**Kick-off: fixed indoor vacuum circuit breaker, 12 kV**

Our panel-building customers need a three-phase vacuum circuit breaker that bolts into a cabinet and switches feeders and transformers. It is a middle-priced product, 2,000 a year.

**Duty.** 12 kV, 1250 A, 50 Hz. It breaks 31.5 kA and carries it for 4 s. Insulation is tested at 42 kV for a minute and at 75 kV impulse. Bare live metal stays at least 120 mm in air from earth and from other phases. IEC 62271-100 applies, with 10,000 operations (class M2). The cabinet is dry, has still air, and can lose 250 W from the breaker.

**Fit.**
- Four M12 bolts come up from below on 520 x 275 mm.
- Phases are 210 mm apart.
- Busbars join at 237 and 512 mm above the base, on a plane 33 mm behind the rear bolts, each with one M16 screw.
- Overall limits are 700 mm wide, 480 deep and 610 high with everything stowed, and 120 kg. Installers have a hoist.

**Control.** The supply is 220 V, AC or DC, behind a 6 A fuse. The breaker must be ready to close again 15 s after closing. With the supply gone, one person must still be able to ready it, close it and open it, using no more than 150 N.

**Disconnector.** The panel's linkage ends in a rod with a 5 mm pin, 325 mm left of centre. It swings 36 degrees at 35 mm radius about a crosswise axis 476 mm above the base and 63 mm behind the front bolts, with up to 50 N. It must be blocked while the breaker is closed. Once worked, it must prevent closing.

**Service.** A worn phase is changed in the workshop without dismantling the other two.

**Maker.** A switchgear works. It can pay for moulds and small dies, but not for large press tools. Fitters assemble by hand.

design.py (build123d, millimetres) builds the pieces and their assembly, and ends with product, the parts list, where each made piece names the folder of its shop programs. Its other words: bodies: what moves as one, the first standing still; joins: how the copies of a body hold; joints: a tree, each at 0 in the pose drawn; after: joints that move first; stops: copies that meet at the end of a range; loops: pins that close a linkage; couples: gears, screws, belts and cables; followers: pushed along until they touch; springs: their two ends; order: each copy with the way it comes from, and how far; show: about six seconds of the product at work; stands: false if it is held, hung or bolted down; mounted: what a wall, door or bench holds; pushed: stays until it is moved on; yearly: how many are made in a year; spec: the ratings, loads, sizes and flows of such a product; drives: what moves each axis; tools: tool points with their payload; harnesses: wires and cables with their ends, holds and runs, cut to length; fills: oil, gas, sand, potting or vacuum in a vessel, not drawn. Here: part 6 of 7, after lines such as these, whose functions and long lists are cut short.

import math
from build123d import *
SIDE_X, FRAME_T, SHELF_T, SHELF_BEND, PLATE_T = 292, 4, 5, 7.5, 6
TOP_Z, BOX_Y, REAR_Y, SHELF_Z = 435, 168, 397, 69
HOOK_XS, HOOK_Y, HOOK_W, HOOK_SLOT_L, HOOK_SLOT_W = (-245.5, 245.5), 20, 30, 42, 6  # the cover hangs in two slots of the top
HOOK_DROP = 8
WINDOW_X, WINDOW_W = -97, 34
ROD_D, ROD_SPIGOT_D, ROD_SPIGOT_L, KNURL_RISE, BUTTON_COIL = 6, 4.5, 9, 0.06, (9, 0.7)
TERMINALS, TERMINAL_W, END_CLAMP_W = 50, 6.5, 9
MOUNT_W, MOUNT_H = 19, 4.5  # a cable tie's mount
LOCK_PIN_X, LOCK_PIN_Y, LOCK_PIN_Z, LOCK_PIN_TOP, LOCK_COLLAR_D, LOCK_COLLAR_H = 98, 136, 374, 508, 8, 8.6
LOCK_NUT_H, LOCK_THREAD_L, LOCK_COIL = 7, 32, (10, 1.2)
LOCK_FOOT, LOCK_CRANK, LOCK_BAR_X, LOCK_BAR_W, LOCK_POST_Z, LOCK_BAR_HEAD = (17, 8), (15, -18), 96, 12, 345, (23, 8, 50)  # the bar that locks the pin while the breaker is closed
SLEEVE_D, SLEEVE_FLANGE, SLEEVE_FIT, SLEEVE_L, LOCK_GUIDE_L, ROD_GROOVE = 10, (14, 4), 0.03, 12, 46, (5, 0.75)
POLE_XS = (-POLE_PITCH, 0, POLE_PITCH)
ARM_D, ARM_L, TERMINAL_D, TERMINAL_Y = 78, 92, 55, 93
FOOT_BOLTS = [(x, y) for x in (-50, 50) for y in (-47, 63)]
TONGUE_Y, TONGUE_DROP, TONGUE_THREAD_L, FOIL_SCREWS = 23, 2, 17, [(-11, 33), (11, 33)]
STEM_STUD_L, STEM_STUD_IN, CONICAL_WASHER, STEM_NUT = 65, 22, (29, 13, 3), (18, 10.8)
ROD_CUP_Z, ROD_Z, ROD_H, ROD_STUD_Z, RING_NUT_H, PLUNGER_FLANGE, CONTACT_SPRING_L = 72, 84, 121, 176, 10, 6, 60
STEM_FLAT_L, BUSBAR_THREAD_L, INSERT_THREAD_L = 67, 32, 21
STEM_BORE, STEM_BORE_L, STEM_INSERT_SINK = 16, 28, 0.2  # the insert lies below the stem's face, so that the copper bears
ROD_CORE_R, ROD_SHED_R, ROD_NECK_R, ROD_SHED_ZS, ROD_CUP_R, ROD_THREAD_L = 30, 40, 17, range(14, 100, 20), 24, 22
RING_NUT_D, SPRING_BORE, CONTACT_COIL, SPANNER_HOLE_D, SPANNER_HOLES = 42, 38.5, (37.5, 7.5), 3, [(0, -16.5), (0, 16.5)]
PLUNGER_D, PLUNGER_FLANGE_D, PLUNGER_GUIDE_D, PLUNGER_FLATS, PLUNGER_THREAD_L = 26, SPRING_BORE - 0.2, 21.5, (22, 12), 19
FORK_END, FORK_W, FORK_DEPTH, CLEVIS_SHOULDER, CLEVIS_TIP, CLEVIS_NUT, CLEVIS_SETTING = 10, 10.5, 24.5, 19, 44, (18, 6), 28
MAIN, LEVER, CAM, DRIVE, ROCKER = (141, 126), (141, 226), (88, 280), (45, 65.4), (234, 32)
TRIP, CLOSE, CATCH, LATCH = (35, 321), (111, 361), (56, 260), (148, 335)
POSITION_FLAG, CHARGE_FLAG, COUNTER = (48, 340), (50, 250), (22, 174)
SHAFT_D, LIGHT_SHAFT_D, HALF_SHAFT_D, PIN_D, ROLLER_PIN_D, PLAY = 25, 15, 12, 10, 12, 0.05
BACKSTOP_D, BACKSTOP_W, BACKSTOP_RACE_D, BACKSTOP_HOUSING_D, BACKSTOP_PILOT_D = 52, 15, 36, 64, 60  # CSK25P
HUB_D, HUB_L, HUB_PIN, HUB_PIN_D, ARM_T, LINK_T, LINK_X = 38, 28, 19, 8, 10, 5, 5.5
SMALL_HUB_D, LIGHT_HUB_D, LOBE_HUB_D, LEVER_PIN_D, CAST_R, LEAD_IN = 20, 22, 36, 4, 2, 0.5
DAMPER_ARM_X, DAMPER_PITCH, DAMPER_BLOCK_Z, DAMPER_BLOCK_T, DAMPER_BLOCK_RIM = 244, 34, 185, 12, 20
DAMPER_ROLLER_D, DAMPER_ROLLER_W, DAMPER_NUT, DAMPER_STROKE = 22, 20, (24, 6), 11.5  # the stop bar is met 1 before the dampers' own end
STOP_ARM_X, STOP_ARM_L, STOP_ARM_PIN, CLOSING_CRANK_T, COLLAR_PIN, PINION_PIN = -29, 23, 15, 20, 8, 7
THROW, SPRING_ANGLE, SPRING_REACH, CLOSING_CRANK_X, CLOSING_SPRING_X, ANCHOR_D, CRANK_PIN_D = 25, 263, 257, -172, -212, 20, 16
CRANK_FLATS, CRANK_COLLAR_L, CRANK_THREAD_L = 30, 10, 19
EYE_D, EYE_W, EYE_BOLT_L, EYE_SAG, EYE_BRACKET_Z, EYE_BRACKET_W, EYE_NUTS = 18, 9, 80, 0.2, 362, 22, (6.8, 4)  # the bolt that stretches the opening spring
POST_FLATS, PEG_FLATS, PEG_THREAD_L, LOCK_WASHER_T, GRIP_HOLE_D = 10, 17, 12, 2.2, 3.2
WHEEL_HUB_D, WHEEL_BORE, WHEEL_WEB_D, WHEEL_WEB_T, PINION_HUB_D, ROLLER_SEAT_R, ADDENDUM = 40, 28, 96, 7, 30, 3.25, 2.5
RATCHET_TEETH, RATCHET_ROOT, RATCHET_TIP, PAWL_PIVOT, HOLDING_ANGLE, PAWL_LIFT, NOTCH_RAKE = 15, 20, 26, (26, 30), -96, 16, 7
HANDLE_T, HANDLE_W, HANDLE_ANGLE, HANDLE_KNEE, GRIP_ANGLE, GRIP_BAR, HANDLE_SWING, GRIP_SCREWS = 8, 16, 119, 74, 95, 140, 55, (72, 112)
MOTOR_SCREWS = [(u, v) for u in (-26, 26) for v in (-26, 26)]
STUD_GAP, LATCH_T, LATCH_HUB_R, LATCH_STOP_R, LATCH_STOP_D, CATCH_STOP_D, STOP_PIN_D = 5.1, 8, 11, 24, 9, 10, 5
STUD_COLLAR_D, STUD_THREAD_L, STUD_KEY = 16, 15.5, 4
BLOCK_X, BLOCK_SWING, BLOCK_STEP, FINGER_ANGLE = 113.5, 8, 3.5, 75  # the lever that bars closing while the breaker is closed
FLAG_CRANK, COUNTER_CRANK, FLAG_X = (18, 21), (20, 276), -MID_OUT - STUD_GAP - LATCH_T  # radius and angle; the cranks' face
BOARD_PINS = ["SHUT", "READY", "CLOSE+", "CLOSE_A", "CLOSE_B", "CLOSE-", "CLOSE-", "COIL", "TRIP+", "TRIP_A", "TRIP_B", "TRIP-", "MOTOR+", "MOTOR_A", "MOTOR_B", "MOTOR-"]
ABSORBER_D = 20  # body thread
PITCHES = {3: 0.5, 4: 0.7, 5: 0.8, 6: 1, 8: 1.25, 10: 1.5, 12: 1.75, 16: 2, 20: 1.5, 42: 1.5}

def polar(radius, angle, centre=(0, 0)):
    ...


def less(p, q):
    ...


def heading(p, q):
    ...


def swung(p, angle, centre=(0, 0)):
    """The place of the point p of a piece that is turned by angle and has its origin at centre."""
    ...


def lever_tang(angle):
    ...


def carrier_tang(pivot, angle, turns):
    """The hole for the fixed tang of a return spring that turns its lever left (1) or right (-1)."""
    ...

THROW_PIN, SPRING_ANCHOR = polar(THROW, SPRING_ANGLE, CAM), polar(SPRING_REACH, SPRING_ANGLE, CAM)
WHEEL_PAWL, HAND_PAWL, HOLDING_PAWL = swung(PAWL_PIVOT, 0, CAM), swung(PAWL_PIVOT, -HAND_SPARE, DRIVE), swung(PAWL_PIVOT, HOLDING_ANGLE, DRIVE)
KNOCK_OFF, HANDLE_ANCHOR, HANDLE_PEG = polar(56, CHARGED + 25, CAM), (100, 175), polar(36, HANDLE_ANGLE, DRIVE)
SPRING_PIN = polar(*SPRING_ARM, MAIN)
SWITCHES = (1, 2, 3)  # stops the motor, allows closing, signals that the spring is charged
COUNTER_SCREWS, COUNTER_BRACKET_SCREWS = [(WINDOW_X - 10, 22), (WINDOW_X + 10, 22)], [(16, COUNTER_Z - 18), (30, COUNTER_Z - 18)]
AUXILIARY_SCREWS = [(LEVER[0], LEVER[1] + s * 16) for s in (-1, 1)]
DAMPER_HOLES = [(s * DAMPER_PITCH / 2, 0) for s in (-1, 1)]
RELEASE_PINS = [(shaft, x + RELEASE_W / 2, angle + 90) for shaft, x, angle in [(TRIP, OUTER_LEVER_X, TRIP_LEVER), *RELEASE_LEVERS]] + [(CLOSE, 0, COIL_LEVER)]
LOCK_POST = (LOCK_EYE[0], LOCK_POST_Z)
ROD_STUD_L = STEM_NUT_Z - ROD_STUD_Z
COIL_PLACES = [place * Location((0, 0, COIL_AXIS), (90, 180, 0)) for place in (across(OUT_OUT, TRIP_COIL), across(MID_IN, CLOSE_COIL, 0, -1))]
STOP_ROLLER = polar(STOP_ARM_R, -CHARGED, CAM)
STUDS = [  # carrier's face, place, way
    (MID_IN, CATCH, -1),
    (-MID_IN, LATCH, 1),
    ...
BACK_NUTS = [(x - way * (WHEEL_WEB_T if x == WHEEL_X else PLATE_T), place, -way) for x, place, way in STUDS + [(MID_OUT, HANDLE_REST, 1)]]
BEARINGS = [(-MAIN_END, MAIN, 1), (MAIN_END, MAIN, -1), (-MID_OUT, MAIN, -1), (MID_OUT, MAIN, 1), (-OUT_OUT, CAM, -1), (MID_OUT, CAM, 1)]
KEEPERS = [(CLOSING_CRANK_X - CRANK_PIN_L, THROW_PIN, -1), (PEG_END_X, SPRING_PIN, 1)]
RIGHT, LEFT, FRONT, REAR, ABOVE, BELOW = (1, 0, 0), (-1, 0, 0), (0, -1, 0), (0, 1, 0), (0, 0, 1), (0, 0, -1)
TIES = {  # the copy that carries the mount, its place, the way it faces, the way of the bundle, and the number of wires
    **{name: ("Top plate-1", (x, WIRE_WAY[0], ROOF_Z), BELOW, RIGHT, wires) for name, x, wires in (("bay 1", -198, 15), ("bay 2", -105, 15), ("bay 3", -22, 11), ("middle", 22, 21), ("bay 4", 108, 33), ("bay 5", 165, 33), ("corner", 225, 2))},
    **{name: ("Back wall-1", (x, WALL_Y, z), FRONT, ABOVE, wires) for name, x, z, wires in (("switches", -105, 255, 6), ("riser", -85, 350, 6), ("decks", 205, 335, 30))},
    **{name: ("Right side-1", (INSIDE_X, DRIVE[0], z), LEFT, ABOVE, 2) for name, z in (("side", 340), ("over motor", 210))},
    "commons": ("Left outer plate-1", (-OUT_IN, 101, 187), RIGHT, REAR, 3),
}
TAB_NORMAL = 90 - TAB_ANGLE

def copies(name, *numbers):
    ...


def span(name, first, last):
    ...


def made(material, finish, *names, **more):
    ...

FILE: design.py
def unit(name, material, finish, grams, **more):
    return {"bought": name, "material": material, "finish": finish, "grams": grams, **more}


def thread(d, start, end, male=False):
    return {"male": male, "d": d, "pitch": PITCHES[d], "from": start, "to": end}


def tapped(d, start, end, *places):
    return [thread(d, (*p, start), (*p, end)) for p in places or [(0, 0)]]


def shank(d, start, end):
    return [thread(d, (0, 0, start), (0, 0, end), True)]


PAINT, LIGHT, ZINC, BLACK, RESIN = "#4d5866 paint", "#c6c9cd plastic", "zinc steel", "blackened steel", "#8e1a12 plastic"
PIECES = {
    **made("mild steel S235", PAINT, "Left side", "Right side", "Top plate", "Back wall", "Front rail", "Left outer plate", "Left middle plate", "Right middle plate", "Right outer plate"),
    **made("mild steel S235", PAINT, "Bearing housing", "End housing", "Rocker lug", "Side boss", "Damper block", "Backstop housing", "Jack block", "Spring bracket"),
    **made("structural steel S355", PAINT, "Pole shelf", "Stop bar", "Handle stop"),
    **made("steel DC01", PAINT, "Front cover"),
    **made("steel DC01", ZINC, "Button bracket", "Counter bracket", "Flag link", "Counter link", "Chain guard", "Floor pan", "Coil yoke"),
    **made("stainless steel 304", "stainless", "Interlock bracket", "Interlock shaft", "Interlock lever", "Interlock tab", "Interlock pin", "Push pin", "Earth boss"),
    **made("ABS V0", LIGHT, "Fascia", "Handle grip", "Board tray"),
    **made("ABS V0", "#168a34 plastic", "Close button", folder="button"),
    **made("ABS V0", "#d8202a plastic", "Trip button", folder="button"),
    **made("PC V0", "#0f6b45 plastic", "Position flag"),
    **made("PC V0", "#e0b812 plastic", "Charge flag"),
    **made("PP", "#dcdcd8 plastic", "Shaft cap"),
    **made("aluminium 6063-T6", "aluminium", "Terminal rail"),
    **made("aluminium 5052-H32", "aluminium", "Rating plate"),
    **made("brass C360", "brass", "Guide sleeve", "Interlock guide", "Foot insert", "Armature bush"),
    **made("phosphor bronze", "bronze", "Cup bush"),
    **made("brass C260", "tin-plated brass", "Coil tab"),
    **made("copper winding", "copper", "Coil winding"),
    **made("PA6-GF30 V0", "black plastic", "Bobbin"),
    **made("cast epoxy", RESIN, "Pole body", "Insulating rod"),
    **made("copper ETP", "silver", "Upper terminal", "Lower terminal"),
    **made("laminated busbar copper", "silver", "Flexible link"),
    **made("copper OFHC", "silver", "Fixed stem", "Moving stem"),
    **made("copper OFHC", "copper", "Contact cup", "Shield ring"),
    **made("copper-chromium contact", "copper", "Contact disc"),
    **made("ceramic Al2O3", "white", "Envelope"),
    **made("stainless steel 304L", "stainless", "Arc shield", "Bellows shield", "Contact support"),
    **made("stainless steel 304L", "nickel", "End cap"),
    **made("stainless steel 316L", "stainless", "Bellows"),
    **made("silicone", "grey rubber", "Cushion"),
    **made("PA6", "white plastic", "Stem guide", "Spring sleeve"),
    **made("structural steel S355", ZINC, "Lever hub", "Lever cheek", "Handle", "Pole link", "Drive link", "Blocking lever", "Closing crank", "Inertia arm", "Anchor bar", "Interlock bar"),
    **made("free-cutting steel 11SMnPb30", ZINC, "Close rod", "Trip rod", "Post", "Rest post", "Spring post", "Roller spacer", "Coil core", "Armature", "Guide post", "Interlock foot"),
    **made("steel C45", ZINC, "Rod stud", "Spring cup", "Ring nut", "Rod plunger", "Rod clevis"),
    **made("alloy steel 42CrMo4", ZINC, "Spring peg"),
    **made("steel C45", "steel", "Main shaft", "Lever shaft", "Drive shaft"),
    **made("steel C45", BLACK, "Chain wheel", "Drive sprocket"),
    **made("cast steel", ZINC, "Pole crank", "Centre crank", "Spring arm", "Shaft arm", "Stop arm", "Flag lobe", "Flag crank", "Release lever", "Trip lever", "Bell crank", "Blocking finger", "Interlock crank"),
    **made("alloy steel 42CrMo4", BLACK, "Cam shaft", "Closing cam", "Drive collar", "Ratchet wheel", "Pawl", "Trip catch", "Closing latch", "Trip shaft", "Closing shaft", "Link pin", "Roller pin", "Crank pin", "Pivot stud", "Short stud", "Rocker", "Spring sheave"),
    **made("bearing steel 100Cr6", "steel", "Cam roller", "Catch roller", "Stop roller"),
    **made("spring steel", BLACK, "Closing spring", "Opening spring", "Handle spring", "Catch spring", "Contact spring", "Armature spring", "Button spring", "Interlock spring", "Right return spring", "Left return spring", "Flag spring"),
    **made("G10 laminate", "#b9c27a plastic", "Switch pad"),
    **made("FR4", "green", "Control board"),
    **made("stainless steel 304L", "nickel", "Stem insert"),
    **made("structural steel S355", ZINC, "Holding plate"),
    **made("alloy steel 42CrMo4", BLACK, "Damper pin"),
    **made("bearing steel 100Cr6", "steel", "Damper roller"),
    **{name: {"bought": size, "finish": ZINC} for name, size in {
        "Earth bolt": "ISO4017 M12x25",
        "Fascia screw": "TAPPING 4.2x13", "Grip screw": "TAPPING 2.9x22", "Cover screw": "ISO4762 M6x12",
        "Top washer": "ISO7089 M8", "Top screw": "ISO7045 M8x20", "Rail screw": "ISO7045 M4x8",
        "Bracket washer": "ISO7089 M5", "Bracket screw": "ISO4762 M5x10", "Interlock washer": "ISO7089 M6", "Interlock nut": "ISO7040 M6", "Lever screw": "ISO4762 M4x20",
        "Pole bolt": "ISO4017 M10x25", "Stem screw": "ISO4762 M12x50", "Foil screw": "ISO4762 M8x25", "Stem nut": "ISO4032 M12", "Clevis nut": "ISO4035 M12", "Pan screw": "ISO4762 M4x8",
        "Motor screw": "ISO4762 M6x16", "Unit screw": "ISO4762 M4x10", "Counter screw": "ISO4762 M4x8", "Switch screw": "ISO4762 M3x45",
        "Board washer": "ISO7089 M4", "Board screw": "ISO4762 M4x25", "Board nut": "ISO4032 M4", "Guard screw": "ISO4762 M4x12", "Guard nut": "CLINCH M4",
        "Rod clip": "DIN6799 5", "Pin clip": "DIN6799 8", "Stud clip": "DIN6799 8", "Roller clip": "DIN6799 9", "Release clip": "DIN6799 9",
        "Damper clip": "DIN6799 8", "Core clip": "DIN6799 8", "Armature clip": "DIN6799 9", "Push pin clip": "DIN6799 3.2", "Keeper screw": "ISO4017 M8x12",
        "Back nut": "ISO4032 M10", "Switch nut": "ISO4032 M3", "Jack screw": "ISO4026 M10x50", "Eye bolt nut": "ISO4032 M8", "Eye bolt lock nut": "ISO4035 M8",
    }.items()},
    "Weld nut": unit("hexagon weld nut DIN 929 M12, plain", "mild steel", PAINT, 14, threads=tapped(12, 0, 10)),
    "Top nut": unit("hexagon weld nut DIN 929 M8, plain", "mild steel", "steel", 5.3, threads=tapped(8, 0, 6.5)),
    "Cover nut": unit("hexagon weld nut DIN 929 M6, plain", "mild steel", PAINT, 2.9, threads=tapped(6, 0, 5)),
    "Small lock washer": unit("spring lock washer M4, DIN 127 B, 4.1 x 7.6 x 0.9", ZINC, ZINC, 0.2),
    "Bracket lock washer": unit("spring lock washer M5, DIN 127 B, 5.1 x 9.2 x 1.2", ZINC, ZINC, 0.4),
    "Top lock washer": unit("spring lock washer M8, DIN 127 B, 8.1 x 14.8 x 2", ZINC, ZINC, 1.6),
    **{name: unit("spring lock washer M10, DIN 127 B, 10.2 x 18.1 x 2.2", ZINC, ZINC, 2.6) for name in ("Pole lock washer", "Peg lock washer")},
    "Stem stud": unit("stud bolt DIN 976-1 B M12 x 65, 8.8", "steel", ZINC, 48, threads=shank(12, 0, -STEM_STUD_L)),
    "Foil washer": unit("conical spring washer M8, DIN 6796, 8.4 x 18 x 2", "spring steel", ZINC, 3.1),
    **{name: unit("conical spring washer M12, DIN 6796, 13 x 29 x 3", "spring steel", ZINC, 12.4) for name in ("Stem washer", "Stem lock washer", "Earth washer")},  # drawn flat
    "Keeper washer": unit("large washer M8, DIN 9021, 8.4 x 24 x 2", ZINC, ZINC, 6.2),
    "Switch washer": unit("large washer M3, DIN 9021, 3.2 x 9 x 0.8", ZINC, ZINC, 0.35),
    "Cover washer": unit("toothed contact washer M6, NF E 25-511, 6.1 x 12 x 1.2", "spring steel", ZINC, 0.8),  # it bites through the paint and earths the cover
    "Terminal plug": unit("cup plug DIN 443, 32", "steel", ZINC, 11.5),
    "Getter": unit("getter ring, zirconium-aluminium on steel strip, 64 x 58 x 0.5", "steel", "steel", 2),
    "Hub pin": unit("spring pin ISO8752 8 x 36", "spring steel", BLACK, 8.5),
    "Shaft pin": unit("spring pin ISO8752 5 x 24", "spring steel", BLACK, 2.3),
    "Lever pin": unit("spring pin ISO8752 4 x 20", "spring steel", BLACK, 1.2),
    "Stop pin": unit("spring pin ISO8752 5 x 16", "spring steel", BLACK, 1.5),
    "Handle peg": unit("grooved pin with neck DIN 1469 C 6 x 20", "steel", ZINC, 4.3),
    "Catch peg": unit("grooved pin with neck DIN 1469 C 8 x 20", "steel", ZINC, 7.5),
    "Catch anchor": unit("grooved pin with neck DIN 1469 C 8 x 32", "steel", ZINC, 12.2),
    "Flag insert": {"bought": "INSERT M4x6"},
    "Split pin": unit("opened split pin ISO1234 3.2 x 20, legs spread by 40 degrees", "mild steel", ZINC, 1.2, set=True),
    "Circlip": unit("shaft circlip DIN 471 25 x 1.2, groove 23.9 x 1.3", "spring steel", BLACK, 1.8),
    "Shaft ring": unit("radial crescent retaining ring for a 25 shaft, 1.2 thick, groove 22.5 x 1.3", "spring steel", BLACK, 1.6, flexible=True),
    "Eye bolt": unit("eye bolt DIN 444 LB M8 x 80, 8.8", "steel", ZINC, 40, threads=shank(8, EYE_BOLT_L, 12)),
    "Backstop key": unit("low parallel key 8 x 5 x 14, square ends", "steel", "steel", 4.4),
    "Clutch ring": unit("bore circlip DIN 472 40 x 1.75, groove 42.5 x 1.85", "spring steel", BLACK, 4.7, flexible=True),
    "Shoulder screw": unit("shoulder screw 5 x 4, M4, 12.9", "steel", BLACK, 3, threads=shank(4, 0, -4)),
    "Bearing outer ring": {"bought": "BEARING 6005"},
    "Bearing inner ring": {"bought": "BEARING 6005"},
    "Needle bearing": unit("drawn cup needle roller bearing HK 1210, 12 x 16 x 10", "steel", "steel", 4.6),
    "Sheave bearing": unit("drawn cup needle roller bearing HK 1616, 16 x 22 x 16", "steel", "steel", 15),
    **{f"Backstop {name} ring": unit("one-way sprag clutch bearing CSK25P, 25 x 52 x 15, 85 N m", "steel", "steel", grams) for name, grams in (("outer", 90), ("inner", 50))},
    "Shaft bush": unit("flanged composite bush 15 x 17 x 7, flange 23", "mild steel strip with sintered bronze and PTFE lining", "tin-plated steel", 4.1),
    "Release bush": unit("flanged composite bush 12 x 14 x 7, flange 20", "mild steel strip with sintered bronze and PTFE lining", "tin-plated steel", 3.4),
    "Eye bush": unit("wrapped composite bush 10 x 12 x 10", "mild steel strip with sintered bronze and PTFE lining", "tin-plated steel", 2.6),
    "Lever shim": unit("shim ring 15 x 21 x 1, steel, DIN 988", "steel strip, cold rolled", "steel", 1.3),
    "Release shim": unit("shim ring 12 x 18 x 0.5, steel, DIN 988", "steel strip, cold rolled", "steel", 0.55),
    "Wheel bush": unit("wrapped composite bush 25 x 28 x 20", "mild steel strip with sintered bronze and PTFE lining", "tin-plated steel", 18),
    "Chain": unit("roller chain 06B-1, simplex, 72 pitches", "steel", "steel", 280),
    "Sprag clutch": unit("one-way sprag clutch CSK17P, 17 x 40 x 12, 30 N m", "steel", "steel", 70),
    "Motor": unit("gear motor 220 V DC 90 W, 20 rpm, 25 N m, with gearbox", "steel", "black paint", 1750, threads=tapped(6, 0, 12, *MOTOR_SCREWS)),
    "Motor shaft": unit("gear motor 220 V DC 90 W, 20 rpm, 25 N m, with gearbox", "steel", "steel", 60),
    "Auxiliary switch": unit("rotary auxiliary switch, 8 make and 8 break, 10 A 250 V", "PBT-GF30 V0", "black plastic", 300, threads=tapped(4, 0, 8, *[less(p, LEVER) for p in AUXILIARY_SCREWS])),
    "Auxiliary rotor": unit("rotary auxiliary switch, 8 make and 8 break, 10 A 250 V", "PBT-GF30 V0", "white plastic", 30),
    "Microswitch": unit("snap-action microswitch V3, plunger, magnetic blow-out, 5 A 250 V DC, tabs 4.8", "pbt", "black plastic", 6.1),
    "Microswitch plunger": unit("snap-action microswitch V3, plunger, magnetic blow-out, 5 A 250 V DC, tabs 4.8", "pbt", "red plastic", 0.1),
    "Counter": unit("mechanical stroke counter, 5 digits", "ABS", "black plastic", 50, threads=[thread(4, (y - COUNTER[0], -13, x - WINDOW_X), (y - COUNTER[0], -6, x - WINDOW_X)) for x, y in COUNTER_SCREWS]),
    "Counter arm": unit("mechanical stroke counter, 5 digits", "steel", ZINC, 9, threads=tapped(4, FLAG_X - 4 - WINDOW_X, FLAG_X - 8 - WINDOW_X, polar(*COUNTER_CRANK))),
    "Damper": unit("industrial shock absorber M20 x 1.5, stroke 12.5, 41 N m", "steel", BLACK, 133, threads=shank(ABSORBER_D, -3, -71)),  # two share the 46 J of an opening
    "Damper rod": unit("industrial shock absorber M20 x 1.5, stroke 12.5, 41 N m", "hardened steel", "chrome", 16.4),
    "Damper nut": unit("lock nut M20 x 1.5, 24 across flats", "steel", BLACK, 9, threads=tapped(ABSORBER_D, 0, DAMPER_NUT[1])),
    "Terminal block": unit("rail terminal 4 mm2 32 A, for G 32 rail", "PA6 V0", "#ccd3e2 plastic", 8),
    "Marker strip": unit("self-adhesive marker strip for rail terminals, 5 x 325", "PVC", "white plastic", 0.9),
    "End clamp": unit("end clamp for G 32 rail", "PA6 V0", "#c2cadb plastic", 8),
    "Top grommet": unit("rubber grommet for a 22 mm hole, 4 mm panel", "rubber", "black rubber", 2, flexible=True),
    "Bay grommet": unit("rubber grommet for a 30 mm hole, 6 mm panel", "rubber", "black rubber", 3.6, flexible=True),
    "Blind grommet": unit("rubber blind grommet for a 20 mm hole, 4 mm panel", "rubber", "black rubber", 2.5, flexible=True),
    "Tie mount": unit("self-adhesive cable tie mount 19 x 19", "PA6 V0", "white plastic", 0.8),
    "Lifting label": unit("self-adhesive label 30 x 34", "PVC", "#e6c000 plastic", 0.3),
}
BUSBAR_THREAD = [thread(16, (0, TERMINAL_Y, 0), (0, TERMINAL_Y - BUSBAR_THREAD_L, 0))]
for name, threads in {
    "Left outer plate": tapped(10, 0, PLATE_T, CHARGE_FLAG),
    "Left middle plate": tapped(10, 0, PLATE_T, LATCH, POSITION_FLAG),
    "Right middle plate": tapped(10, 0, PLATE_T, CATCH, HOLDING_PAWL) + tapped(6, 0, PLATE_T, KNOCK_OFF, HANDLE_ANCHOR, LOCK_POST),
    "Right outer plate": tapped(10, 0, PLATE_T, LATCH),
    "Damper block": tapped(ABSORBER_D, 0, DAMPER_BLOCK_T, *DAMPER_HOLES),
    "Interlock foot": tapped(5, 0, LOCK_FOOT[1]),
    "Chain wheel": tapped(10, 0, WHEEL_WEB_T, PAWL_PIVOT),
    "Handle": tapped(10, 0, HANDLE_T, less(HAND_PAWL, DRIVE)),
    "Stop arm": tapped(10, 0, 8, less(STOP_ROLLER, CAM)),
    "Closing crank": tapped(CRANK_PIN_D, 0, CLOSING_CRANK_T, less(THROW_PIN, CAM)),
    "Crank pin": shank(CRANK_PIN_D, 0, -CRANK_THREAD_L),
    "Spring arm": tapped(10, 0, ARM_T, less(SPRING_PIN, MAIN)),
    "Pivot stud": shank(PIN_D, -PITCHES[PIN_D], -STUD_THREAD_L),
    "Short stud": shank(PIN_D, -PITCHES[PIN_D], -LATCH_T),
    **{name: shank(10, 0, -length) for name, length in (("Spring peg", PEG_THREAD_L), ("Rest post", STUD_THREAD_L))},
    **{name: shank(6, 0, -PLATE_T) for name in ("Post", "Spring post", "Guide post")},
    "Interlock pin": shank(ROD_D, LOCK_PIN_TOP - LOCK_PIN_Z, LOCK_PIN_TOP - LOCK_PIN_Z - LOCK_THREAD_L) + shank(5, LOCK_FOOT[1], LEAD_IN),
    "Upper terminal": BUSBAR_THREAD,
    "Lower terminal": BUSBAR_THREAD + tapped(8, -TONGUE_DROP, TONGUE_THREAD_L - TONGUE_DROP, *FOIL_SCREWS),
    "Stem insert": tapped(12, STEM_INSERT_SINK, STEM_BORE_L),
    "Rod stud": tapped(12, ROD_STUD_L, ROD_STUD_L - ROD_THREAD_L),
    "Rod plunger": tapped(12, 0, PLUNGER_THREAD_L),
    "Rod clevis": shank(12, CLEVIS_SHOULDER, CLEVIS_TIP),
    "Spring cup": tapped(RING_NUT_D, 0, RING_NUT_H),
    "Ring nut": shank(RING_NUT_D, 0, RING_NUT_H),
}.items():
    PIECES[name]["threads"] = threads

POLES, DAMPERS = (1, 2, 3), (1, 2)


def link_pins(*numbers):
    return copies("Link pin", *numbers) + copies("Pin clip", *numbers)


def rocker_bushes(n):
    return copies("Eye bush", 3 * n - 1, 3 * n)

def stud(n):
    """A stud, its clip, and the nut behind its carrier."""
    if n > len(STUDS):
        return [f"Short stud-{n - len(STUDS)}", f"Stud clip-{n}"]
    return [f"Pivot stud-{n}", f"Stud clip-{n}", f"Back nut-{n}"]


def numbered(n, *names):
    return [f"{name}-{n}" for name in names]


MAIN_HUBS = ["Pole crank-1", "Centre crank-1", "Pole crank-2", "Spring arm-1", "Shaft arm-1", "Inertia arm-1"]
CRANK_BUSHES = {1: "Pole crank-1", 4: "Centre crank-1", 7: "Pole crank-2", 10: "Centre crank-1"}
CAM_HUBS = numbered(1, "Closing crank", "Flag lobe", "Stop arm", "Closing cam", "Drive collar")
INNER_PLATES = numbered(1, "Left outer plate", "Left middle plate", "Right middle plate", "Right outer plate")
HALF_SHAFTS = ["Trip shaft-1"] * 2 + ["Closing shaft-1"] * 4
HOUSINGS = copies("End housing", 1, 2) + span("Bearing housing", 1, 4) + ["Backstop housing-1"]
SOLENOIDS, PLUNGER_PIECES = {1: "trip plunger", 2: "closing plunger"}, ("Armature", "Push pin", "Push pin clip", "Armature clip")

BODIES = {
    "frame": ["Back wall-1"],
    "drive shaft": numbered(1, "Drive shaft", "Drive sprocket", "Ratchet wheel", "Sprag clutch", "Clutch ring", "Motor shaft") + ["Shaft pin-2"],
    "handle": numbered(1, "Handle", "Handle grip", "Handle peg") + copies("Grip screw", 1, 2) + stud(8) + ["Right return spring-3"],
    "hand pawl": ["Pawl-2"],
    "holding pawl": ["Pawl-3"],
    "chain wheel": ["Chain wheel-1", "Wheel bush-1", "Right return spring-2"] + stud(3),
    "drive pawl": ["Pawl-1"],
    "cam shaft": numbered(1, "Cam shaft", "Crank pin", "Spring sheave", "Sheave bearing", "Keeper washer", "Keeper screw", "Stop roller", "Backstop inner ring", "Backstop key", "Circlip") + CAM_HUBS + span("Hub pin", 7, 11) + copies("Bearing inner ring", 5, 6) + copies("Shaft ring", 3, 4) + stud(9),
    "closing latch": ["Closing latch-1"],
    "closing shaft": ["Closing shaft-1", "Release shim-2", "Release clip-2", "Spring sleeve-2", "Bell crank-1"] + span("Release lever", 2, 4) + span("Lever pin", 3, 6),
    "blocking lever": ["Blocking lever-1"],
    "close button": ["Close button-1", "Close rod-1", "Rod clip-1"],
    "closing plunger": numbered(2, *PLUNGER_PIECES),
    "trip catch": ["Trip catch-1", "Catch peg-1"],
    "trip shaft": numbered(1, "Trip shaft", "Release shim", "Release clip", "Spring sleeve", "Release lever", "Trip lever") + span("Lever pin", 1, 2),
    "trip button": ["Trip button-1", "Trip rod-1", "Rod clip-2"],
    "trip plunger": numbered(1, *PLUNGER_PIECES),
    "drive lever": numbered(1, "Lever shaft", "Lever hub", "Roller pin", "Roller clip", "Cam roller", "Roller spacer", "Catch roller", "Shaft pin", "Flag crank", "Blocking finger", "Auxiliary rotor", "Interlock crank") + [c for n in (1, 2) for c in numbered(n, "Lever cheek", "Needle bearing", "Lever shim")] + copies("Shoulder screw", 1, 2, 5) + span("Lever pin", 7, 9),
    "drive links": copies("Drive link", 1, 2),
    "main shaft": numbered(1, "Main shaft", "Spring peg", "Peg lock washer", "Damper pin", "Damper clip") + numbered(2, "Keeper washer", "Keeper screw") + MAIN_HUBS + span("Hub pin", 1, 6) + span("Bearing inner ring", 1, 4) + copies("Shaft ring", 1, 2) + copies("Damper roller", *DAMPERS) + copies("Eye bush", *CRANK_BUSHES) + link_pins(1, 5, 9, 13),
    **{f"damper rod {n}": [f"Damper rod-{n}"] for n in DAMPERS},
    **{f"pole links {n}": copies("Pole link", 2 * n - 1, 2 * n) for n in POLES},
    **{f"rocker {n}": [f"Rocker-{n}"] + rocker_bushes(n) + link_pins(4 * n - 2) for n in POLES},
    **{f"plunger {n}": numbered(n, "Rod plunger", "Rod clevis", "Clevis nut", "Contact spring") + link_pins(4 * n) for n in POLES},
    **{f"contact {n}": numbered(n, "Moving stem", "Bellows shield", "Stem stud", "Holding plate", "Stem washer", "Stem nut", "Rod stud", "Insulating rod", "Spring cup", "Ring nut") + numbered(n + 3, "Stem insert", "Contact cup", "Contact support", "Contact disc") for n in POLES},
    "position flag": ["Position flag-1", "Flag insert-1", "Shoulder screw-3"],
    "flag link": ["Flag link-1"],
    "counter arm": ["Counter arm-1", "Shoulder screw-4"],
    "counter link": ["Counter link-1"],
    "charge flag": ["Charge flag-1"],
    **{f"switch plunger {n}": [f"Microswitch plunger-{n}"] for n in SWITCHES},
    "interlock shaft": numbered(1, "Interlock shaft", "Interlock lever", "Interlock tab") + [c for n in (1, 2) for c in numbered(n, "Lever screw", "Small lock washer", "Split pin")],
    "interlock pin": numbered(1, "Interlock pin", "Interlock nut", "Interlock washer", "Interlock foot") + ["Rod clip-3"],
    "interlock bar": ["Interlock bar-1"],
}


def joined(how, firsts, seconds):
    """Joins copies in pairs; a single copy is joined to all the others."""
    return [[a, b, how] for a, b in zip(firsts, seconds * len(firsts) if len(seconds) == 1 else seconds)]


SIDES = ["Left side-1", "Right side-1"]
JOINS = [  # a thread in metal that has no lock washer and no lock nut is set with medium threadlocker
    *joined("weld", SIDES + INNER_PLATES + ["Top plate-1", "Pole shelf-1", "Damper block-1"], ["Back wall-1"]),  # MAG, in a jig
    *joined("weld", SIDES + INNER_PLATES, ["Top plate-1"]),
    *joined("weld", SIDES + INNER_PLATES + ["Handle stop-1"] + copies("Cover nut", 1, 2), ["Front rail-1"]),
    *joined("weld", SIDES + INNER_PLATES[::3] + span("Rocker lug", 1, 6) + ["Earth boss-1"], ["Pole shelf-1"]),
    *joined("weld", HOUSINGS, SIDES + [INNER_PLATES[k] for k in (1, 2, 0, 2, 1)]),
    *joined("weld", copies("Side boss", 1, 2) + copies("Weld nut", 1, 2) + ["Jack block-1"], SIDES[:1]),
    *joined("weld", copies("Side boss", 3, 4) + copies("Weld nut", 3, 4) + ["Damper block-1"], SIDES[1:]),
    *[[f"Stop bar-{n}", plate, "weld"] for n in (1, 2) for plate in INNER_PLATES[1:3]],
    ["Spring bracket-1", INNER_PLATES[3], "weld"],
    *joined("weld", copies("Lever cheek", 1, 2), ["Lever hub-1"]),
    *joined("weld", copies("Top nut", 1, 2), ["Button bracket-1"]),
    *joined("press", copies("Guard nut", 1, 2), ["Chain guard-1"]),
    *joined("press", span("Bearing outer ring", 1, 6) + ["Backstop outer ring-1"], HOUSINGS),
    *joined("press", span("Bearing inner ring", 1, 6) + ["Backstop inner ring-1"], ["Main shaft-1"] * 4 + ["Cam shaft-1"] * 3),  # a push fit on h6; the crescent rings locate the shafts
    *joined("press", span("Hub pin", 1, 11), MAIN_HUBS + CAM_HUBS),
    *joined("press", span("Hub pin", 1, 11), ["Main shaft-1"] * 6 + ["Cam shaft-1"] * 5),
    *joined("press", copies("Shaft pin", 1, 2) * 2, numbered(1, "Lever hub", "Drive sprocket", "Lever shaft", "Drive shaft")),
    *joined("press", span("Lever pin", 1, 9) * 2, ["Trip lever-1"] + span("Release lever", 1, 4) + numbered(1, "Bell crank", "Flag crank", "Blocking finger", "Interlock crank") + HALF_SHAFTS + ["Lever shaft-1"] * 3),
    *joined("press", copies("Shaft bush", 1, 2) + span("Release bush", 1, 6) + span("Stop pin", 1, 6), [INNER_PLATES[k] for k in (1, 2, 2, 3, 1, 2, 3, 2, 2, 1, 3, 3, 3, 3)]),
    *joined("press", copies("Guide sleeve", 1, 2) + ["Interlock guide-1"], ["Button bracket-1"] * 2 + ["Top plate-1"]),
    *joined("press", numbered(1, "Close button", "Trip button", "Wheel bush", "Sprag clutch", "Handle peg"), numbered(1, "Close rod", "Trip rod", "Chain wheel", "Drive shaft", "Handle")),
    *joined("press", numbered(1, "Needle bearing", "Catch peg", "Catch anchor", "Sheave bearing", "Cup bush"), numbered(1, "Catch roller", "Trip catch", "Right middle plate", "Spring sheave", "Right outer plate")),
    ["Needle bearing-2", "Cam roller-1", "press"],
    *[[f"Eye bush-{n}", arm, "press"] for n, arm in CRANK_BUSHES.items()],
    ["Motor shaft-1", "Sprag clutch-1", "press"],  # a k6 seat with a key; the clutch lets go when the handle overruns it
    ["Position flag-1", "Flag insert-1", "overmould"],
    *joined("snap", span("Shaft cap", 1, 3) + ["Clutch ring-1"], SIDES + SIDES[1:] + ["Drive shaft-1"]),
    *joined("snap", span("Bay grommet", 1, 4) + span("Top grommet", 1, 3), INNER_PLATES + ["Top plate-1"] * 3),
    *joined("snap", span("Terminal block", 1, TERMINALS) + copies("End clamp", 1, 2), ["Terminal rail-1"]),
    *joined("glue", copies("Lifting label", 1, 2) + ["Rating plate-1"], SIDES + ["Top plate-1"]),
    *joined("glue", copies("Terminal block", 1, TERMINALS), ["Marker strip-1"]),
    *joined("glue", span("Tie mount", 1, len(TIES)), [mount[0] for mount in TIES.values()]),
]
for n in SOLENOIDS:
    JOINS += [
        *joined("press", numbered(n, "Push pin", "Armature bush"), numbered(n, "Armature", "Coil yoke")),
        *joined("press", copies("Coil tab", 2 * n - 1, 2 * n), [f"Bobbin-{n}"]),
        *joined("solder", copies("Coil tab", 2 * n - 1, 2 * n), [f"Coil winding-{n}"]),
        [f"Coil winding-{n}", f"Bobbin-{n}", "glue"],  # impregnating varnish
    ]
for n in POLES:
    JOINS += [
        *joined("braze", copies("End cap", n, n + 3), copies("Envelope", n + 3, n)),  # silver-copper, in a vacuum furnace
        *joined("braze", copies("Envelope", n, n + 3) + [f"Arc shield-{n}"], [f"Shield ring-{n}"]),
        *joined("braze", numbered(n, "End cap", "Contact cup", "Stem insert"), [f"Fixed stem-{n}"]),
        *joined("braze", [f"Bellows shield-{n}", f"Contact cup-{n + 3}", f"Stem insert-{n + 3}"], [f"Moving stem-{n}"]),
        *joined("braze", copies("Contact disc", n, n + 3) + copies("Contact support", n, n + 3), copies("Contact cup", n, n + 3) * 2),
        [f"Getter-{n}", f"Arc shield-{n}", "weld"],
        [f"Terminal plug-{n}", f"Upper terminal-{n}", "press"],
        [f"Bellows-{n}", f"End cap-{n + 3}", "braze"],
        [f"Stem guide-{n}", f"End cap-{n + 3}", "glue"],  # epoxy under its flange
        *[[f"Cushion-{n}", tube, "overmould"] for tube in copies("Envelope", n, n + 3)],
        *[[f"Pole body-{n}", insert, "overmould"] for insert in numbered(n, "Cushion", "Fixed stem", "Upper terminal", "Lower terminal") + span("Foot insert", 4 * n - 3, 4 * n)],
        *[[f"Insulating rod-{n}", insert, "overmould"] for insert in numbered(n, "Rod stud", "Spring cup")],
        *joined("press", rocker_bushes(n), [f"Rocker-{n}"]),
    ]


def hinge(name, x, place, travel=None, on="frame", moves=None, **more):
    return {"name": name, "type": "hinge", "on": on, "moves": moves or name, "at": (x, *place), "axis": RIGHT, **({"range": travel} if travel else {}), **more}


def slide(name, at, axis, stroke, on="frame", back=0, **more):
    return {"name": name, "type": "slide", "on": on, "moves": name, "at": at, "axis": axis, "range": [-back, stroke], **more}


def pinned(first, second, x, place, **more):
    return {"between": [first, second], "at": (x, *place), "axis": RIGHT, **more}


def follows(joint, toward, *between):
    return {"joint": joint, "between": between, "toward": toward}


def spring(copy, first, start, second, end):
    return {"copy": copy, "from": [first, start], "to": [second, end]}


def tension(copy, body, x, pin, hooks):
    """A hook swivels on its pin, so the length is counted from the pin's middle."""
    return spring(copy, body, (x, *pin), "frame", (x, *polar(math.dist(*hooks), heading(*hooks), pin)))


def torsion(copy, carrier, lever, x, pivot, angle, way, turns):
    return spring(copy, carrier, (x - 3 * way, *carrier_tang(pivot, angle, turns)), lever, (x + 8.5 * way, *swung(lever_tang(angle), 0, pivot)))


def put(names, way, travel, **more):
    return {"put": [names] if isinstance(names, str) else names, "from": way, "travel": travel, **more}


def led(names, *path):
    return {"put": [names] if isinstance(names, str) else names, "path": path}


def way_of(angle):
    return (0, *polar(1, angle))


def coil_point(n, *point):
    return tuple(round(v, 3) for v in (COIL_PLACES[n - 1] * Pos(point)).position)


def coil_way(n, way):
    return tuple(round(v) for v in Vector(coil_point(n, *way)) - COIL_PLACES[n - 1].position)


def pole_order(n):
    """Brazes the interrupter, casts the pole round it, fits link and rod, and bolts the pole on."""
    bolts = (4 * n - 3, 4 * n)
    moving = [{"put": [f"Moving stem-{n}"]}, put(f"Stem insert-{n + 3}", BELOW, 30), put(f"Contact cup-{n + 3}", ABOVE, 10), put(f"Contact support-{n + 3}", ABOVE, 15), put(f"Contact disc-{n + 3}", ABOVE, 10), put(f"Bellows shield-{n}", BELOW, 80), put(f"Bellows-{n}", BELOW, 80), put(f"End cap-{n + 3}", BELOW, 40)]
    fixed = [{"put": [f"Envelope-{n}"]}, put(f"Shield ring-{n}", ABOVE, 10), put(f"Envelope-{n + 3}", ABOVE, 10), put(f"Arc shield-{n}", BELOW, 120), put(f"Getter-{n}", ABOVE, 25), put(f"End cap-{n}", ABOVE, 10), put(f"Fixed stem-{n}", ABOVE, 65), put(f"Stem insert-{n}", ABOVE, 30), put(f"Contact cup-{n}", BELOW, 105), put(f"Contact support-{n}", BELOW, 100), put(f"Contact disc-{n}", BELOW, 85)]
    rod = [{"put": [f"Insulating rod-{n}"]}, put(f"Spring cup-{n}", BELOW, 70), put(f"Rod stud-{n}", ABOVE, 40), put(f"Contact spring-{n}", BELOW, 80), put(f"Rod plunger-{n}", BELOW, 75), put(f"Ring nut-{n}", BELOW, 20)]
    clevis = [{"group": f"clevis {n}", "steps": [{"put": [f"Rod clevis-{n}"]}, put(f"Clevis nut-{n}", ABOVE, 20)]}, put(f"@clevis {n}", BELOW, 15)]
    steps = [
        *fixed,
        {"group": f"moving contact {n}", "steps": moving},
        put(f"@moving contact {n}", BELOW, 75),
        {"put": [f"Cushion-{n}"], "in_place": "poured"},
        put(f"Upper terminal-{n}", ABOVE, 10),
        *[put(f"{name}-{n}", ABOVE, 75) for name in ("Stem lock washer", "Stem screw", "Terminal plug")],
        {"put": [f"Pole body-{n}"], "in_place": "poured"},  # lower terminal and inserts stand in its mould, as cup and stud do in that of the rod
        put(f"Lower terminal-{n}", REAR, 90),
        put(span("Foot insert", *bolts), BELOW, 35),
        *[put(f"{name}-{n}", BELOW, 270) for name in ("Stem guide", "Stem stud")],
        {"group": f"foil link {n}", "steps": [{"put": [f"Flexible link-{n}"]}, put(f"Holding plate-{n}", REAR, 65)]},
        put(f"@foil link {n}", BELOW, 270),
        *[put(copies(name, 2 * n - 1, 2 * n), BELOW, 200) for name in ("Foil washer", "Foil screw")],
        *[put(f"{name}-{n}", BELOW, 200) for name in ("Stem washer", "Stem nut")],
        {"group": f"rod {n}", "steps": rod + clevis},
        put(f"@rod {n}", BELOW, 250),
    ]
    fixing = []
    for k, (u, _) in enumerate(FOOT_BOLTS, bolts[0]):
        past_foot = [(-math.copysign(31, u), 0, 0)] if u * POLE_XS[n - 1] > 0 else []
        fixing += [led(f"Pole lock washer-{k}", (0, 0, -26), *past_foot), led(f"Pole bolt-{k}", (0, 0, -26), *past_foot)]
    return [{"group": f"pole {n}", "steps": steps}, put(f"@pole {n}", ABOVE, 60), *fixing, led(f"Link pin-{4 * n}", (-26, 0, 0), (0, 25, 0), (12, 0, 0), (0, 0, -35)), put(f"Pin clip-{4 * n}", FRONT, 16)]


def solenoid_order(n):
    """Winds the bobbin, shuts it in the yoke between core and bush, and fits the armature."""
    coil = [{"put": [f"Bobbin-{n}"]}, put(copies("Coil tab", 2 * n - 1, 2 * n), coil_way(n, REAR), 8), {"put": [f"Coil winding-{n}"], "in_place": "wound"}]
    tail = coil_way(n, ABOVE)
    return {"group": f"solenoid {n}", "steps": [
        {"put": [f"Coil yoke-{n}"]},
        {"group": f"coil {n}", "steps": coil},
        put(f"@coil {n}", coil_way(n, REAR), 30),
        put(f"Coil core-{n}", tail, 62),
        put(f"Armature bush-{n}", tail, 10),
        {"group": f"armature {n}", "steps": [{"put": [f"Armature-{n}"]}, put(f"Push pin-{n}", coil_way(n, BELOW), 12)]},
        put(f"@armature {n}", tail, 80),
        put(f"Armature spring-{n}", tail, 22),
        put(numbered(n, "Core clip", "Push pin clip", "Armature clip"), coil_way(n, LEFT), 20),
    ]}


def bushed(name, copy, bushes):
    return {"group": name, "steps": [{"put": [copy]}, put(bushes, LEFT, 12)]}


def back_nut(n, rise=0):
    return led(f"Back nut-{n}", (10 * BACK_NUTS[n - 1][2], 0, 0), (0, -10, rise), (0, -160, 0))


def on_stud(n, way, *pieces):
    """Screws a pivot stud in, then slips these pieces and the clip on."""
    return [put(stud(n)[0], way, 16), *[put(piece, way, 22 if "spring" in piece else 12) for piece in pieces], put(f"Stud clip-{n}", FRONT, 14)]


ORDER = [
    {"put": ["Back wall-1"]},
    put(INNER_PLATES[1:3], FRONT, 50),
    put(copies("Stop bar", 1, 2), RIGHT, 110),
    put(INNER_PLATES[0], LEFT, 160),
    put(INNER_PLATES[3], RIGHT, 160),
    {"group": "shelf", "steps": [{"put": ["Pole shelf-1"]}, put(span("Rocker lug", 1, 6), BELOW, 20)]},  # the lugs are reamed in line before plates and sides shut them in
    put("@shelf", ABOVE, 70),
    put("Spring bracket-1", RIGHT, 10),
    {"group": "front rail", "steps": [{"put": ["Front rail-1"]}, put(["Handle stop-1"] + copies("Cover nut", 1, 2), REAR, 10)]},
    put("@front rail", FRONT, 40),
    {"group": "left side", "steps": [{"put": ["Left side-1"]}, put(copies("Weld nut", 1, 2), ABOVE, 10), put(copies("Side boss", 1, 2), LEFT, 10), put(["End housing-1", "Jack block-1"], RIGHT, 10)]},
    {"group": "right side", "steps": [{"put": ["Right side-1"]}, put(copies("Weld nut", 3, 4), ABOVE, 10), put(copies("Side boss", 3, 4), RIGHT, 10), put(["End housing-2", "Damper block-1"], LEFT, 10)]},
    put("@left side", LEFT, 60),
    put("@right side", RIGHT, 60),
    put("Top plate-1", ABOVE, 30),
    put(copies("Bearing housing", 2, 4), RIGHT, 10),
    put(copies("Bearing housing", 1, 3) + ["Backstop housing-1"], LEFT, 10),
    put("Earth boss-1", REAR, 15),
    put(numbered(1, "Backstop outer ring", "Backstop inner ring"), LEFT, 18),
    led("Anchor bar-1", (50, 0, 0), (0, 0, -40)),
    *[put(numbered(n + 1, "Bearing outer ring", "Bearing inner ring"), (way, 0, 0), 14) for n, (_, _, way) in enumerate(BEARINGS)],
    put(["Shaft bush-1"] + copies("Release bush", 3, 6) + span("Bay grommet", 1, 4), RIGHT, 18),
    put(span("Stop pin", 3, 6), RIGHT, 55),
    put(["Shaft bush-2", "Stop pin-2", "Cup bush-1"] + copies("Release bush", 1, 2, 4, 5), LEFT, 18),
    put(span("Top grommet", 1, 3) + ["Interlock guide-1"], ABOVE, LOCK_GUIDE_L),
    *[led(f"Tie mount-{n}", tuple(Vector(mount[2]) * 25), (0, -170, 0)) for n, mount in enumerate(TIES.values(), 1)],
    # main shaft, rockers and toggles
    *[step for n, arm in zip(POLES, MAIN_HUBS) for step in (bushed(f"pole crank {n}", arm, [f"Eye bush-{k}" for k in CRANK_BUSHES if CRANK_BUSHES[k] == arm]), put(f"@pole crank {n}", FRONT, 170))],
    put(["Spring arm-1", "Shaft arm-1"], FRONT, 170),
    led("Inertia arm-1", (0, -20, 0), (0, 0, 30), (0, -160, 0)),
    put("Main shaft-1", LEFT, 585),
    put(span("Hub pin", 1, 6), FRONT, 41),
    put(copies("Shaft ring", 1, 2), FRONT, 25),
    *[step for n in POLES for step in (bushed(f"rocker {n}", f"Rocker-{n}", rocker_bushes(n)), put(f"@rocker {n}", BELOW, 50))],
    put(copies("Pole link", 1, 3, 5), LEFT, 10),
    put(copies("Pole link", 2, 4, 6), RIGHT, 10),
    led("Link pin-1", (-26, 0, 0), (0, -140, 0)),
    led(copies("Link pin", 2, 3), (-26, 0, 0), (0, 0, 16), (0, -240, 0)),
    led([f"Link pin-{4 * n - k}" for n in POLES[1:] for k in (1, 2, 3)], (-26, 0, 0), (0, 0, -120)),
    put([f"Pin clip-{4 * n - k}" for n in POLES for k in (1, 2, 3)], FRONT, 16),
    put(copies("Damper roller", *DAMPERS), FRONT, 105),
    led("Damper pin-1", (-56, 0, 0), (0, -105, 0)),
    put("Damper clip-1", FRONT, 16),
    # closing solenoid, drive lever, latches and position flag
    solenoid_order(2),
    led("@solenoid 2", (-3, 0, 0), (0, -160, 0)),
    put(copies("Unit screw", 5, 6), RIGHT, 26),
    *on_stud(2, RIGHT, "Right return spring-1", "Closing latch-1"),
    back_nut(2),
    {"group": "drive lever", "steps": [
        {"put": ["Lever hub-1"]}, put("Lever cheek-1", LEFT, 40), put("Lever cheek-2", RIGHT, 25),
        bushed("cam roller", "Cam roller-1", "Needle bearing-2"),
        put("Drive link-1", FRONT, 40), put("@cam roller", FRONT, 40), put("Drive link-2", FRONT, 40), put("Roller spacer-1", FRONT, 40),
        {"group": "catch roller", "steps": [{"put": ["Catch roller-1"]}, put("Needle bearing-1", RIGHT, 12)]},
        put("Roller pin-1", LEFT, 66), put("@catch roller", RIGHT, 16), put("Roller clip-1", FRONT, 18)]},
    put("@drive lever", FRONT, 170),
    put(copies("Lever shim", 1, 2), FRONT, 170),
    put("Link pin-13", LEFT, 26),
    put("Pin clip-13", FRONT, 16),
    put(["Blocking finger-1", "Interlock crank-1"], FRONT, 170),
    put("Lever shaft-1", RIGHT, 365),
    put("Flag crank-1", LEFT, 14),
    put("Shaft pin-1", FRONT, 160),
    put("Lever pin-7", way_of(150), 24),
    put(["Auxiliary switch-1", "Auxiliary rotor-1"], RIGHT, 14),
    put(copies("Unit screw", 3, 4), LEFT, 11, aside={"Blocking finger-1": (-45, 0, 0), "Interlock crank-1": (-29, 0, 0)}),
    put("Lever pin-8", way_of(FINGER_ANGLE + 90), 24),
    put("Lever pin-9", way_of(LOCK_CRANK[1] + 180), 24),
    *[led(name, (-travel, 0, 0), (0, -160, 0)) for name, travel in (("Pivot stud-7", 19), ("Left return spring-3", 22), ("Blocking lever-1", 15))],
    put("Stud clip-7", FRONT, 14),
    led("Back nut-7", (18, 0, 0), (0, -170, 0)),
    led("Guide post-1", (7, 0, 0), (0, -165, 0)),
    led("Interlock bar-1", (0, 0, 20), (0, -165, 0)),
    led("Shoulder screw-5", (9, 0, 0), (0, 0, -15), (0, -165, 0)),
    led("Shoulder screw-6", (9, 0, 0), (0, -165, 0)),
    put(["Release lever-1", "Release shim-1"], FRONT, 50),
    put("Trip shaft-1", RIGHT, 123),
    put("Pivot stud-1", LEFT, 16),
    back_nut(1),
    put("Catch anchor-1", LEFT, 10),
    {"group": "trip catch", "steps": [{"put": ["Trip catch-1"]}, put("Catch peg-1", LEFT, 10)]},
    put("@trip catch", LEFT, 27, turn={"at": (0, *CATCH), "axis": RIGHT, "angle": -26}),
    put("Stud clip-1", FRONT, 14),
    put("Stop pin-1", RIGHT, 18),
    put("Catch spring-1", FRONT, 20),
    {"group": "position flag", "steps": [{"put": ["Position flag-1"]}, put("Flag insert-1", LEFT, 8), put("Flag link-1", LEFT, 5), put("Shoulder screw-3", LEFT, 10)]},  # the insert is moulded in
    *on_stud(5, LEFT, "@position flag"),
    back_nut(5),
    put("Shoulder screw-1", LEFT, 10),
    # cam shaft
    {"group": "stop arm", "steps": [{"put": ["Stop arm-1"]}, *on_stud(9, LEFT, "Stop roller-1")]},
    {"group": "chain wheel", "steps": [{"put": ["Chain wheel-1"]}, put("Wheel bush-1", RIGHT, 22), *on_stud(3, LEFT, "Right return spring-2", "Pawl-1"), put("Back nut-3", RIGHT, 10), put("Drive collar-1", LEFT, 20)]},
    led("Closing cam-1", (0, 0, 34), (-8, 0, 0), (0, -160, 0)),
    put("@stop arm", FRONT, 120),
    put("Flag lobe-1", FRONT, 120),
    led("@chain wheel", (0, -28, -28), (0, -130, 0)),
    put("Cam shaft-1", RIGHT, 470),
    led("Backstop key-1", (-BACKSTOP_W, 0, 0), (0, -10, 0)),
    put(copies("Shaft ring", 3, 4), FRONT, 22),
    {"put": ["Circlip-1"], "in_place": "opened"},
    put(span("Hub pin", 9, 11), FRONT, 40),
    {"group": "switches", "steps": [{"put": ["Switch pad-1"]}, *[put(numbered(n, "Microswitch", "Microswitch plunger"), RIGHT, 10) for n in SWITCHES], put(copies("Switch screw", 1, 2), RIGHT, 46)]},
    led("@switches", (12, 0, 0), (0, -130, 0)),
    *[led(copies(name, 1, 2), (-6, 0, 0), (0, -110, 0)) for name in ("Switch washer", "Switch nut")],
    put("Pivot stud-6", RIGHT, 16),
    put("Flag spring-1", RIGHT, 22),
    put("Charge flag-1", RIGHT, 12, aside={"Flag lobe-1": (14, 0, 0)}),
    put("Stud clip-6", FRONT, 14),
    led("Hub pin-8", (0, -38, 0), (0, 0, 30), (0, -75, 0)),
    back_nut(6),
    {"group": "crank", "steps": [{"put": ["Closing crank-1"]}, put("Crank pin-1", LEFT, 20)]},
    led("@crank", (-22, 0, 0), (0, -170, 0)),
    put("Hub pin-7", FRONT, 110),
    # hand drive, motor and chain
    *on_stud(4, RIGHT, "Left return spring-1", "Pawl-3"),
    back_nut(4, 12),
    put(["Post-1", "Spring post-1"], RIGHT, 6.2),
    put("Rest post-1", RIGHT, 16),
    back_nut(8),
    {"group": "handle", "steps": [{"put": ["Handle-1"]}, put("Handle peg-1", RIGHT, 10), put("Handle grip-1", way_of(GRIP_ANGLE + 90), 20), put(copies("Grip screw", 1, 2), way_of(GRIP_ANGLE - 90), 22), *on_stud(8, LEFT, "Right return spring-3", "Pawl-2")]},
    led("Ratchet wheel-1", (29, 0, 0), (0, -100, 0)),
    put("@handle", RIGHT, 20),
    put("Drive sprocket-1", FRONT, 80),
    put("Drive shaft-1", RIGHT, 96),
    put("Shaft pin-2", FRONT, 30),
    put("Sprag clutch-1", RIGHT, 18),
    put("Clutch ring-1", RIGHT, 8),
    led(["Motor-1", "Motor shaft-1"], (18, 0, 0), (0, 0, 4), (0, -90, 0)),
    *[put(f"Motor screw-{n}", LEFT, 17) for n in (1, 2, 3)],
    led("Motor screw-4", (-17, 0, 0), (0, 0, 8), (0, -90, 0)),
    {"put": ["Chain-1"], "in_place": "wound"},  # laid round both sprockets and shut with its connecting link
    {"group": "chain guard", "steps": [{"put": ["Chain guard-1"]}, put(copies("Guard nut", 1, 2), LEFT, 5)]},
    put("@chain guard", FRONT, 50),
    put(copies("Guard screw", 1, 2), RIGHT, 14),
    # releases and buttons
    put(["Release lever-2", "Release shim-2"], FRONT, 140),
    led(["Release lever-4", "Bell crank-1"], (0, 0, 10), (0, -140, 0)),
    put("Closing shaft-1", RIGHT, 355),
    put(copies("Release clip", 1, 2), FRONT, 18),
    put(copies("Spring sleeve", 1, 2), RIGHT, 50),
    put(["Left return spring-2", "Right return spring-4"], RIGHT, 55),
    put(["Trip lever-1", "Release lever-3"], RIGHT, 45),
    *[put(f"Lever pin-{n}", way_of(angle % 180 or 180), 26 if n == 4 else 22) for n, (_, _, angle) in enumerate(RELEASE_PINS, 1)],
    put("Peg lock washer-1", RIGHT, 40),
    put("Spring peg-1", RIGHT, 12),
    solenoid_order(1),
    led("@solenoid 1", (28, 0, 0), (0, 0, -8), (0, -170, 0)),
    put(copies("Unit screw", 1, 2), LEFT, 11),
    {"group": "button bracket", "steps": [{"put": ["Button bracket-1"]}, put(copies("Top nut", 1, 2), BELOW, 10), put(copies("Guide sleeve", 1, 2), FRONT, 12)]},
    led("@button bracket", (0, 0, -20), (0, -50, 0)),
    *[put(copies(name, 1, 2), ABOVE, 22) for name in ("Top washer", "Top lock washer", "Top screw")],
    put(copies("Button spring", 1, 2), FRONT, 10),
    put(["Close rod-1", "Trip rod-1"], FRONT, 120),
    put(copies("Rod clip", 1, 2), BELOW, 22),
    put(["Close button-1", "Trip button-1"], FRONT, 12),
    # counter and board
    put("Counter bracket-1", FRONT, 40),
    put(copies("Counter screw", 3, 4), RIGHT, 10),
    {"group": "counter", "steps": [{"put": ["Counter-1", "Counter arm-1"]}, put("Counter link-1", RIGHT, 5), put("Shoulder screw-4", RIGHT, 10)]},
    put("@counter", ABOVE, 3),
    put(copies("Counter screw", 1, 2), BELOW, 10),
    put("Shoulder screw-2", LEFT, 10),
    put("Board tray-1", RIGHT, 10),
    put("Control board-1", RIGHT, 10),
    *[put(names, LEFT, 28) for names in (span("Board washer", 1, 3), span("Small lock washer", 3, 5), span("Board screw", 1, 3))],
    put(span("Board nut", 1, 3), RIGHT, 10),
    # dampers and springs
    *[put(numbered(n, "Damper", "Damper rod"), ABOVE, 50) for n in DAMPERS],
    put(copies("Damper nut", *DAMPERS), ABOVE, 50),
    led("Opening spring-1", (0, -14, 0), (8, -8, 0), (0, -100, 0)),
    {"put": ["Eye bolt-1"], "along": "Opening spring-1"},  # it is hooked on while the spring is slack, and its nut then draws it up
    *[led(name, (0, 0, rise), (0, -30, 0), (25, 0, 0), (0, 0, -30), (0, -70, 0)) for name, rise in (("Eye bolt nut-1", 45), ("Eye bolt lock nut-1", 38))],
    put("Handle spring-1", FRONT, 20),
    {"group": "sheave", "steps": [{"put": ["Spring sheave-1"]}, put("Sheave bearing-1", LEFT, 18)]},
    put("@sheave", LEFT, 18),
    led("Closing spring-1", (-18, 0, 0), (0, *polar(30, SPRING_ANGLE)), (0, -120, 0)),  # it is hooked on the anchor bar and slipped over the sheave while it is slack
    *[led(f"Keeper {piece}-{n}", (13 * way, 0, 0), (0, 0, -8), (0, -170, 0)) for n, (_, _, way) in enumerate(KEEPERS, 1) for piece in ("washer", "screw")],
    put("Jack screw-1", way_of(SPRING_ANGLE - 180), 48),
    # poles
    *[step for n in POLES for step in pole_order(n)],
    put("Earth washer-1", REAR, 5),
    put("Earth bolt-1", REAR, 28),
    # terminal strip and interlock
    put(["Terminal rail-1", "Rating plate-1"], ABOVE, 10),
    put(copies("Rail screw", 1, 2), ABOVE, 24),
    put(span("Terminal block", 1, TERMINALS)[::2] + ["End clamp-2"], ABOVE, 20),
    put(span("Terminal block", 1, TERMINALS)[1::2] + ["End clamp-1"], ABOVE, 40),
    put(["Marker strip-1", "Interlock spring-1"], ABOVE, 10),
    put("Interlock pin-1", ABOVE, 110),
    put("Rod clip-3", FRONT, 12),
    led("Interlock foot-1", (0, 0, -8), (14, 0, 0), (0, 0, 10), (0, -145, 0)),
    put("Interlock washer-1", ABOVE, 35),
    put("Interlock nut-1", ABOVE, 35),
    put(copies("Interlock bracket", 1, 2), ABOVE, 10),
    *[put(span(name, 1, 4), ABOVE, 12) for name in ("Bracket washer", "Bracket lock washer", "Bracket screw")],
    put("Interlock shaft-1", LEFT, 490),
    put(copies("Split pin", 1, 2), way_of(TAB_NORMAL), 25),
    put(["Interlock lever-1", "Interlock tab-1"], ABOVE, 25),
    put(copies("Small lock washer", 1, 2), way_of(TAB_NORMAL), 5),
    put(copies("Lever screw", 1, 2), way_of(TAB_NORMAL), 22),
    # floor pan, cover and caps
    put("Floor pan-1", BELOW, 20),
    put(copies("Pan screw", 1, 2), LEFT, 10),
    put(copies("Pan screw", 3, 4), RIGHT, 10),
    {"group": "cover", "steps": [{"put": ["Front cover-1"]}, put("Fascia-1", FRONT, 10), put(span("Fascia screw", 1, 6), REAR, 16)]},
    {**led("@cover", (0, 0, HOOK_DROP), (0, -40, 0)), "turn": {"at": (0, HOOK_Y - HOOK_SLOT_W / 2, TOP_Z), "axis": RIGHT, "angle": -12}},
    put(copies("Cover washer", 1, 2), FRONT, 5),
    put(copies("Cover screw", 1, 2), FRONT, 12),
    put(["Shaft cap-1", "Lifting label-1"], LEFT, 8),
    put(["Shaft cap-2", "Shaft cap-3", "Lifting label-2"], RIGHT, 8),
    put(span("Blind grommet", 1, 4), RIGHT, 10),
]


# ---- Wiring
def wire_end(copy, by, place, at, out, pitch=None):
    """An end given in the coordinates of the unit that stands at this place; several pins lie in a row along its x."""
    way, row = [tuple((place * Pos(p)).position - place.position) for p in (out, RIGHT)]
    return {"on": copy, "by": by, "at": tuple((place * Pos(at)).position), "out": way, **({"row": row, "pitch": pitch} if pitch else {})}


def tie(copy, at, facing, way, wires):
    return {"tie": copy, "at": tuple(Vector(at) + Vector(facing) * (MOUNT_H + 0.6 * WIRE_D * math.sqrt(wires))), "along": way}


def wire(net, start, end, amps=0.1):
    """A wire between two pins; "board" is the header's pin of this net."""
    return [net, *[f"board.{BOARD_PINS.index(net) + 1}" if pin == "board" else pin for pin in (start, end)], "1 mm2 black", amps]


WIRE_D = 2.6
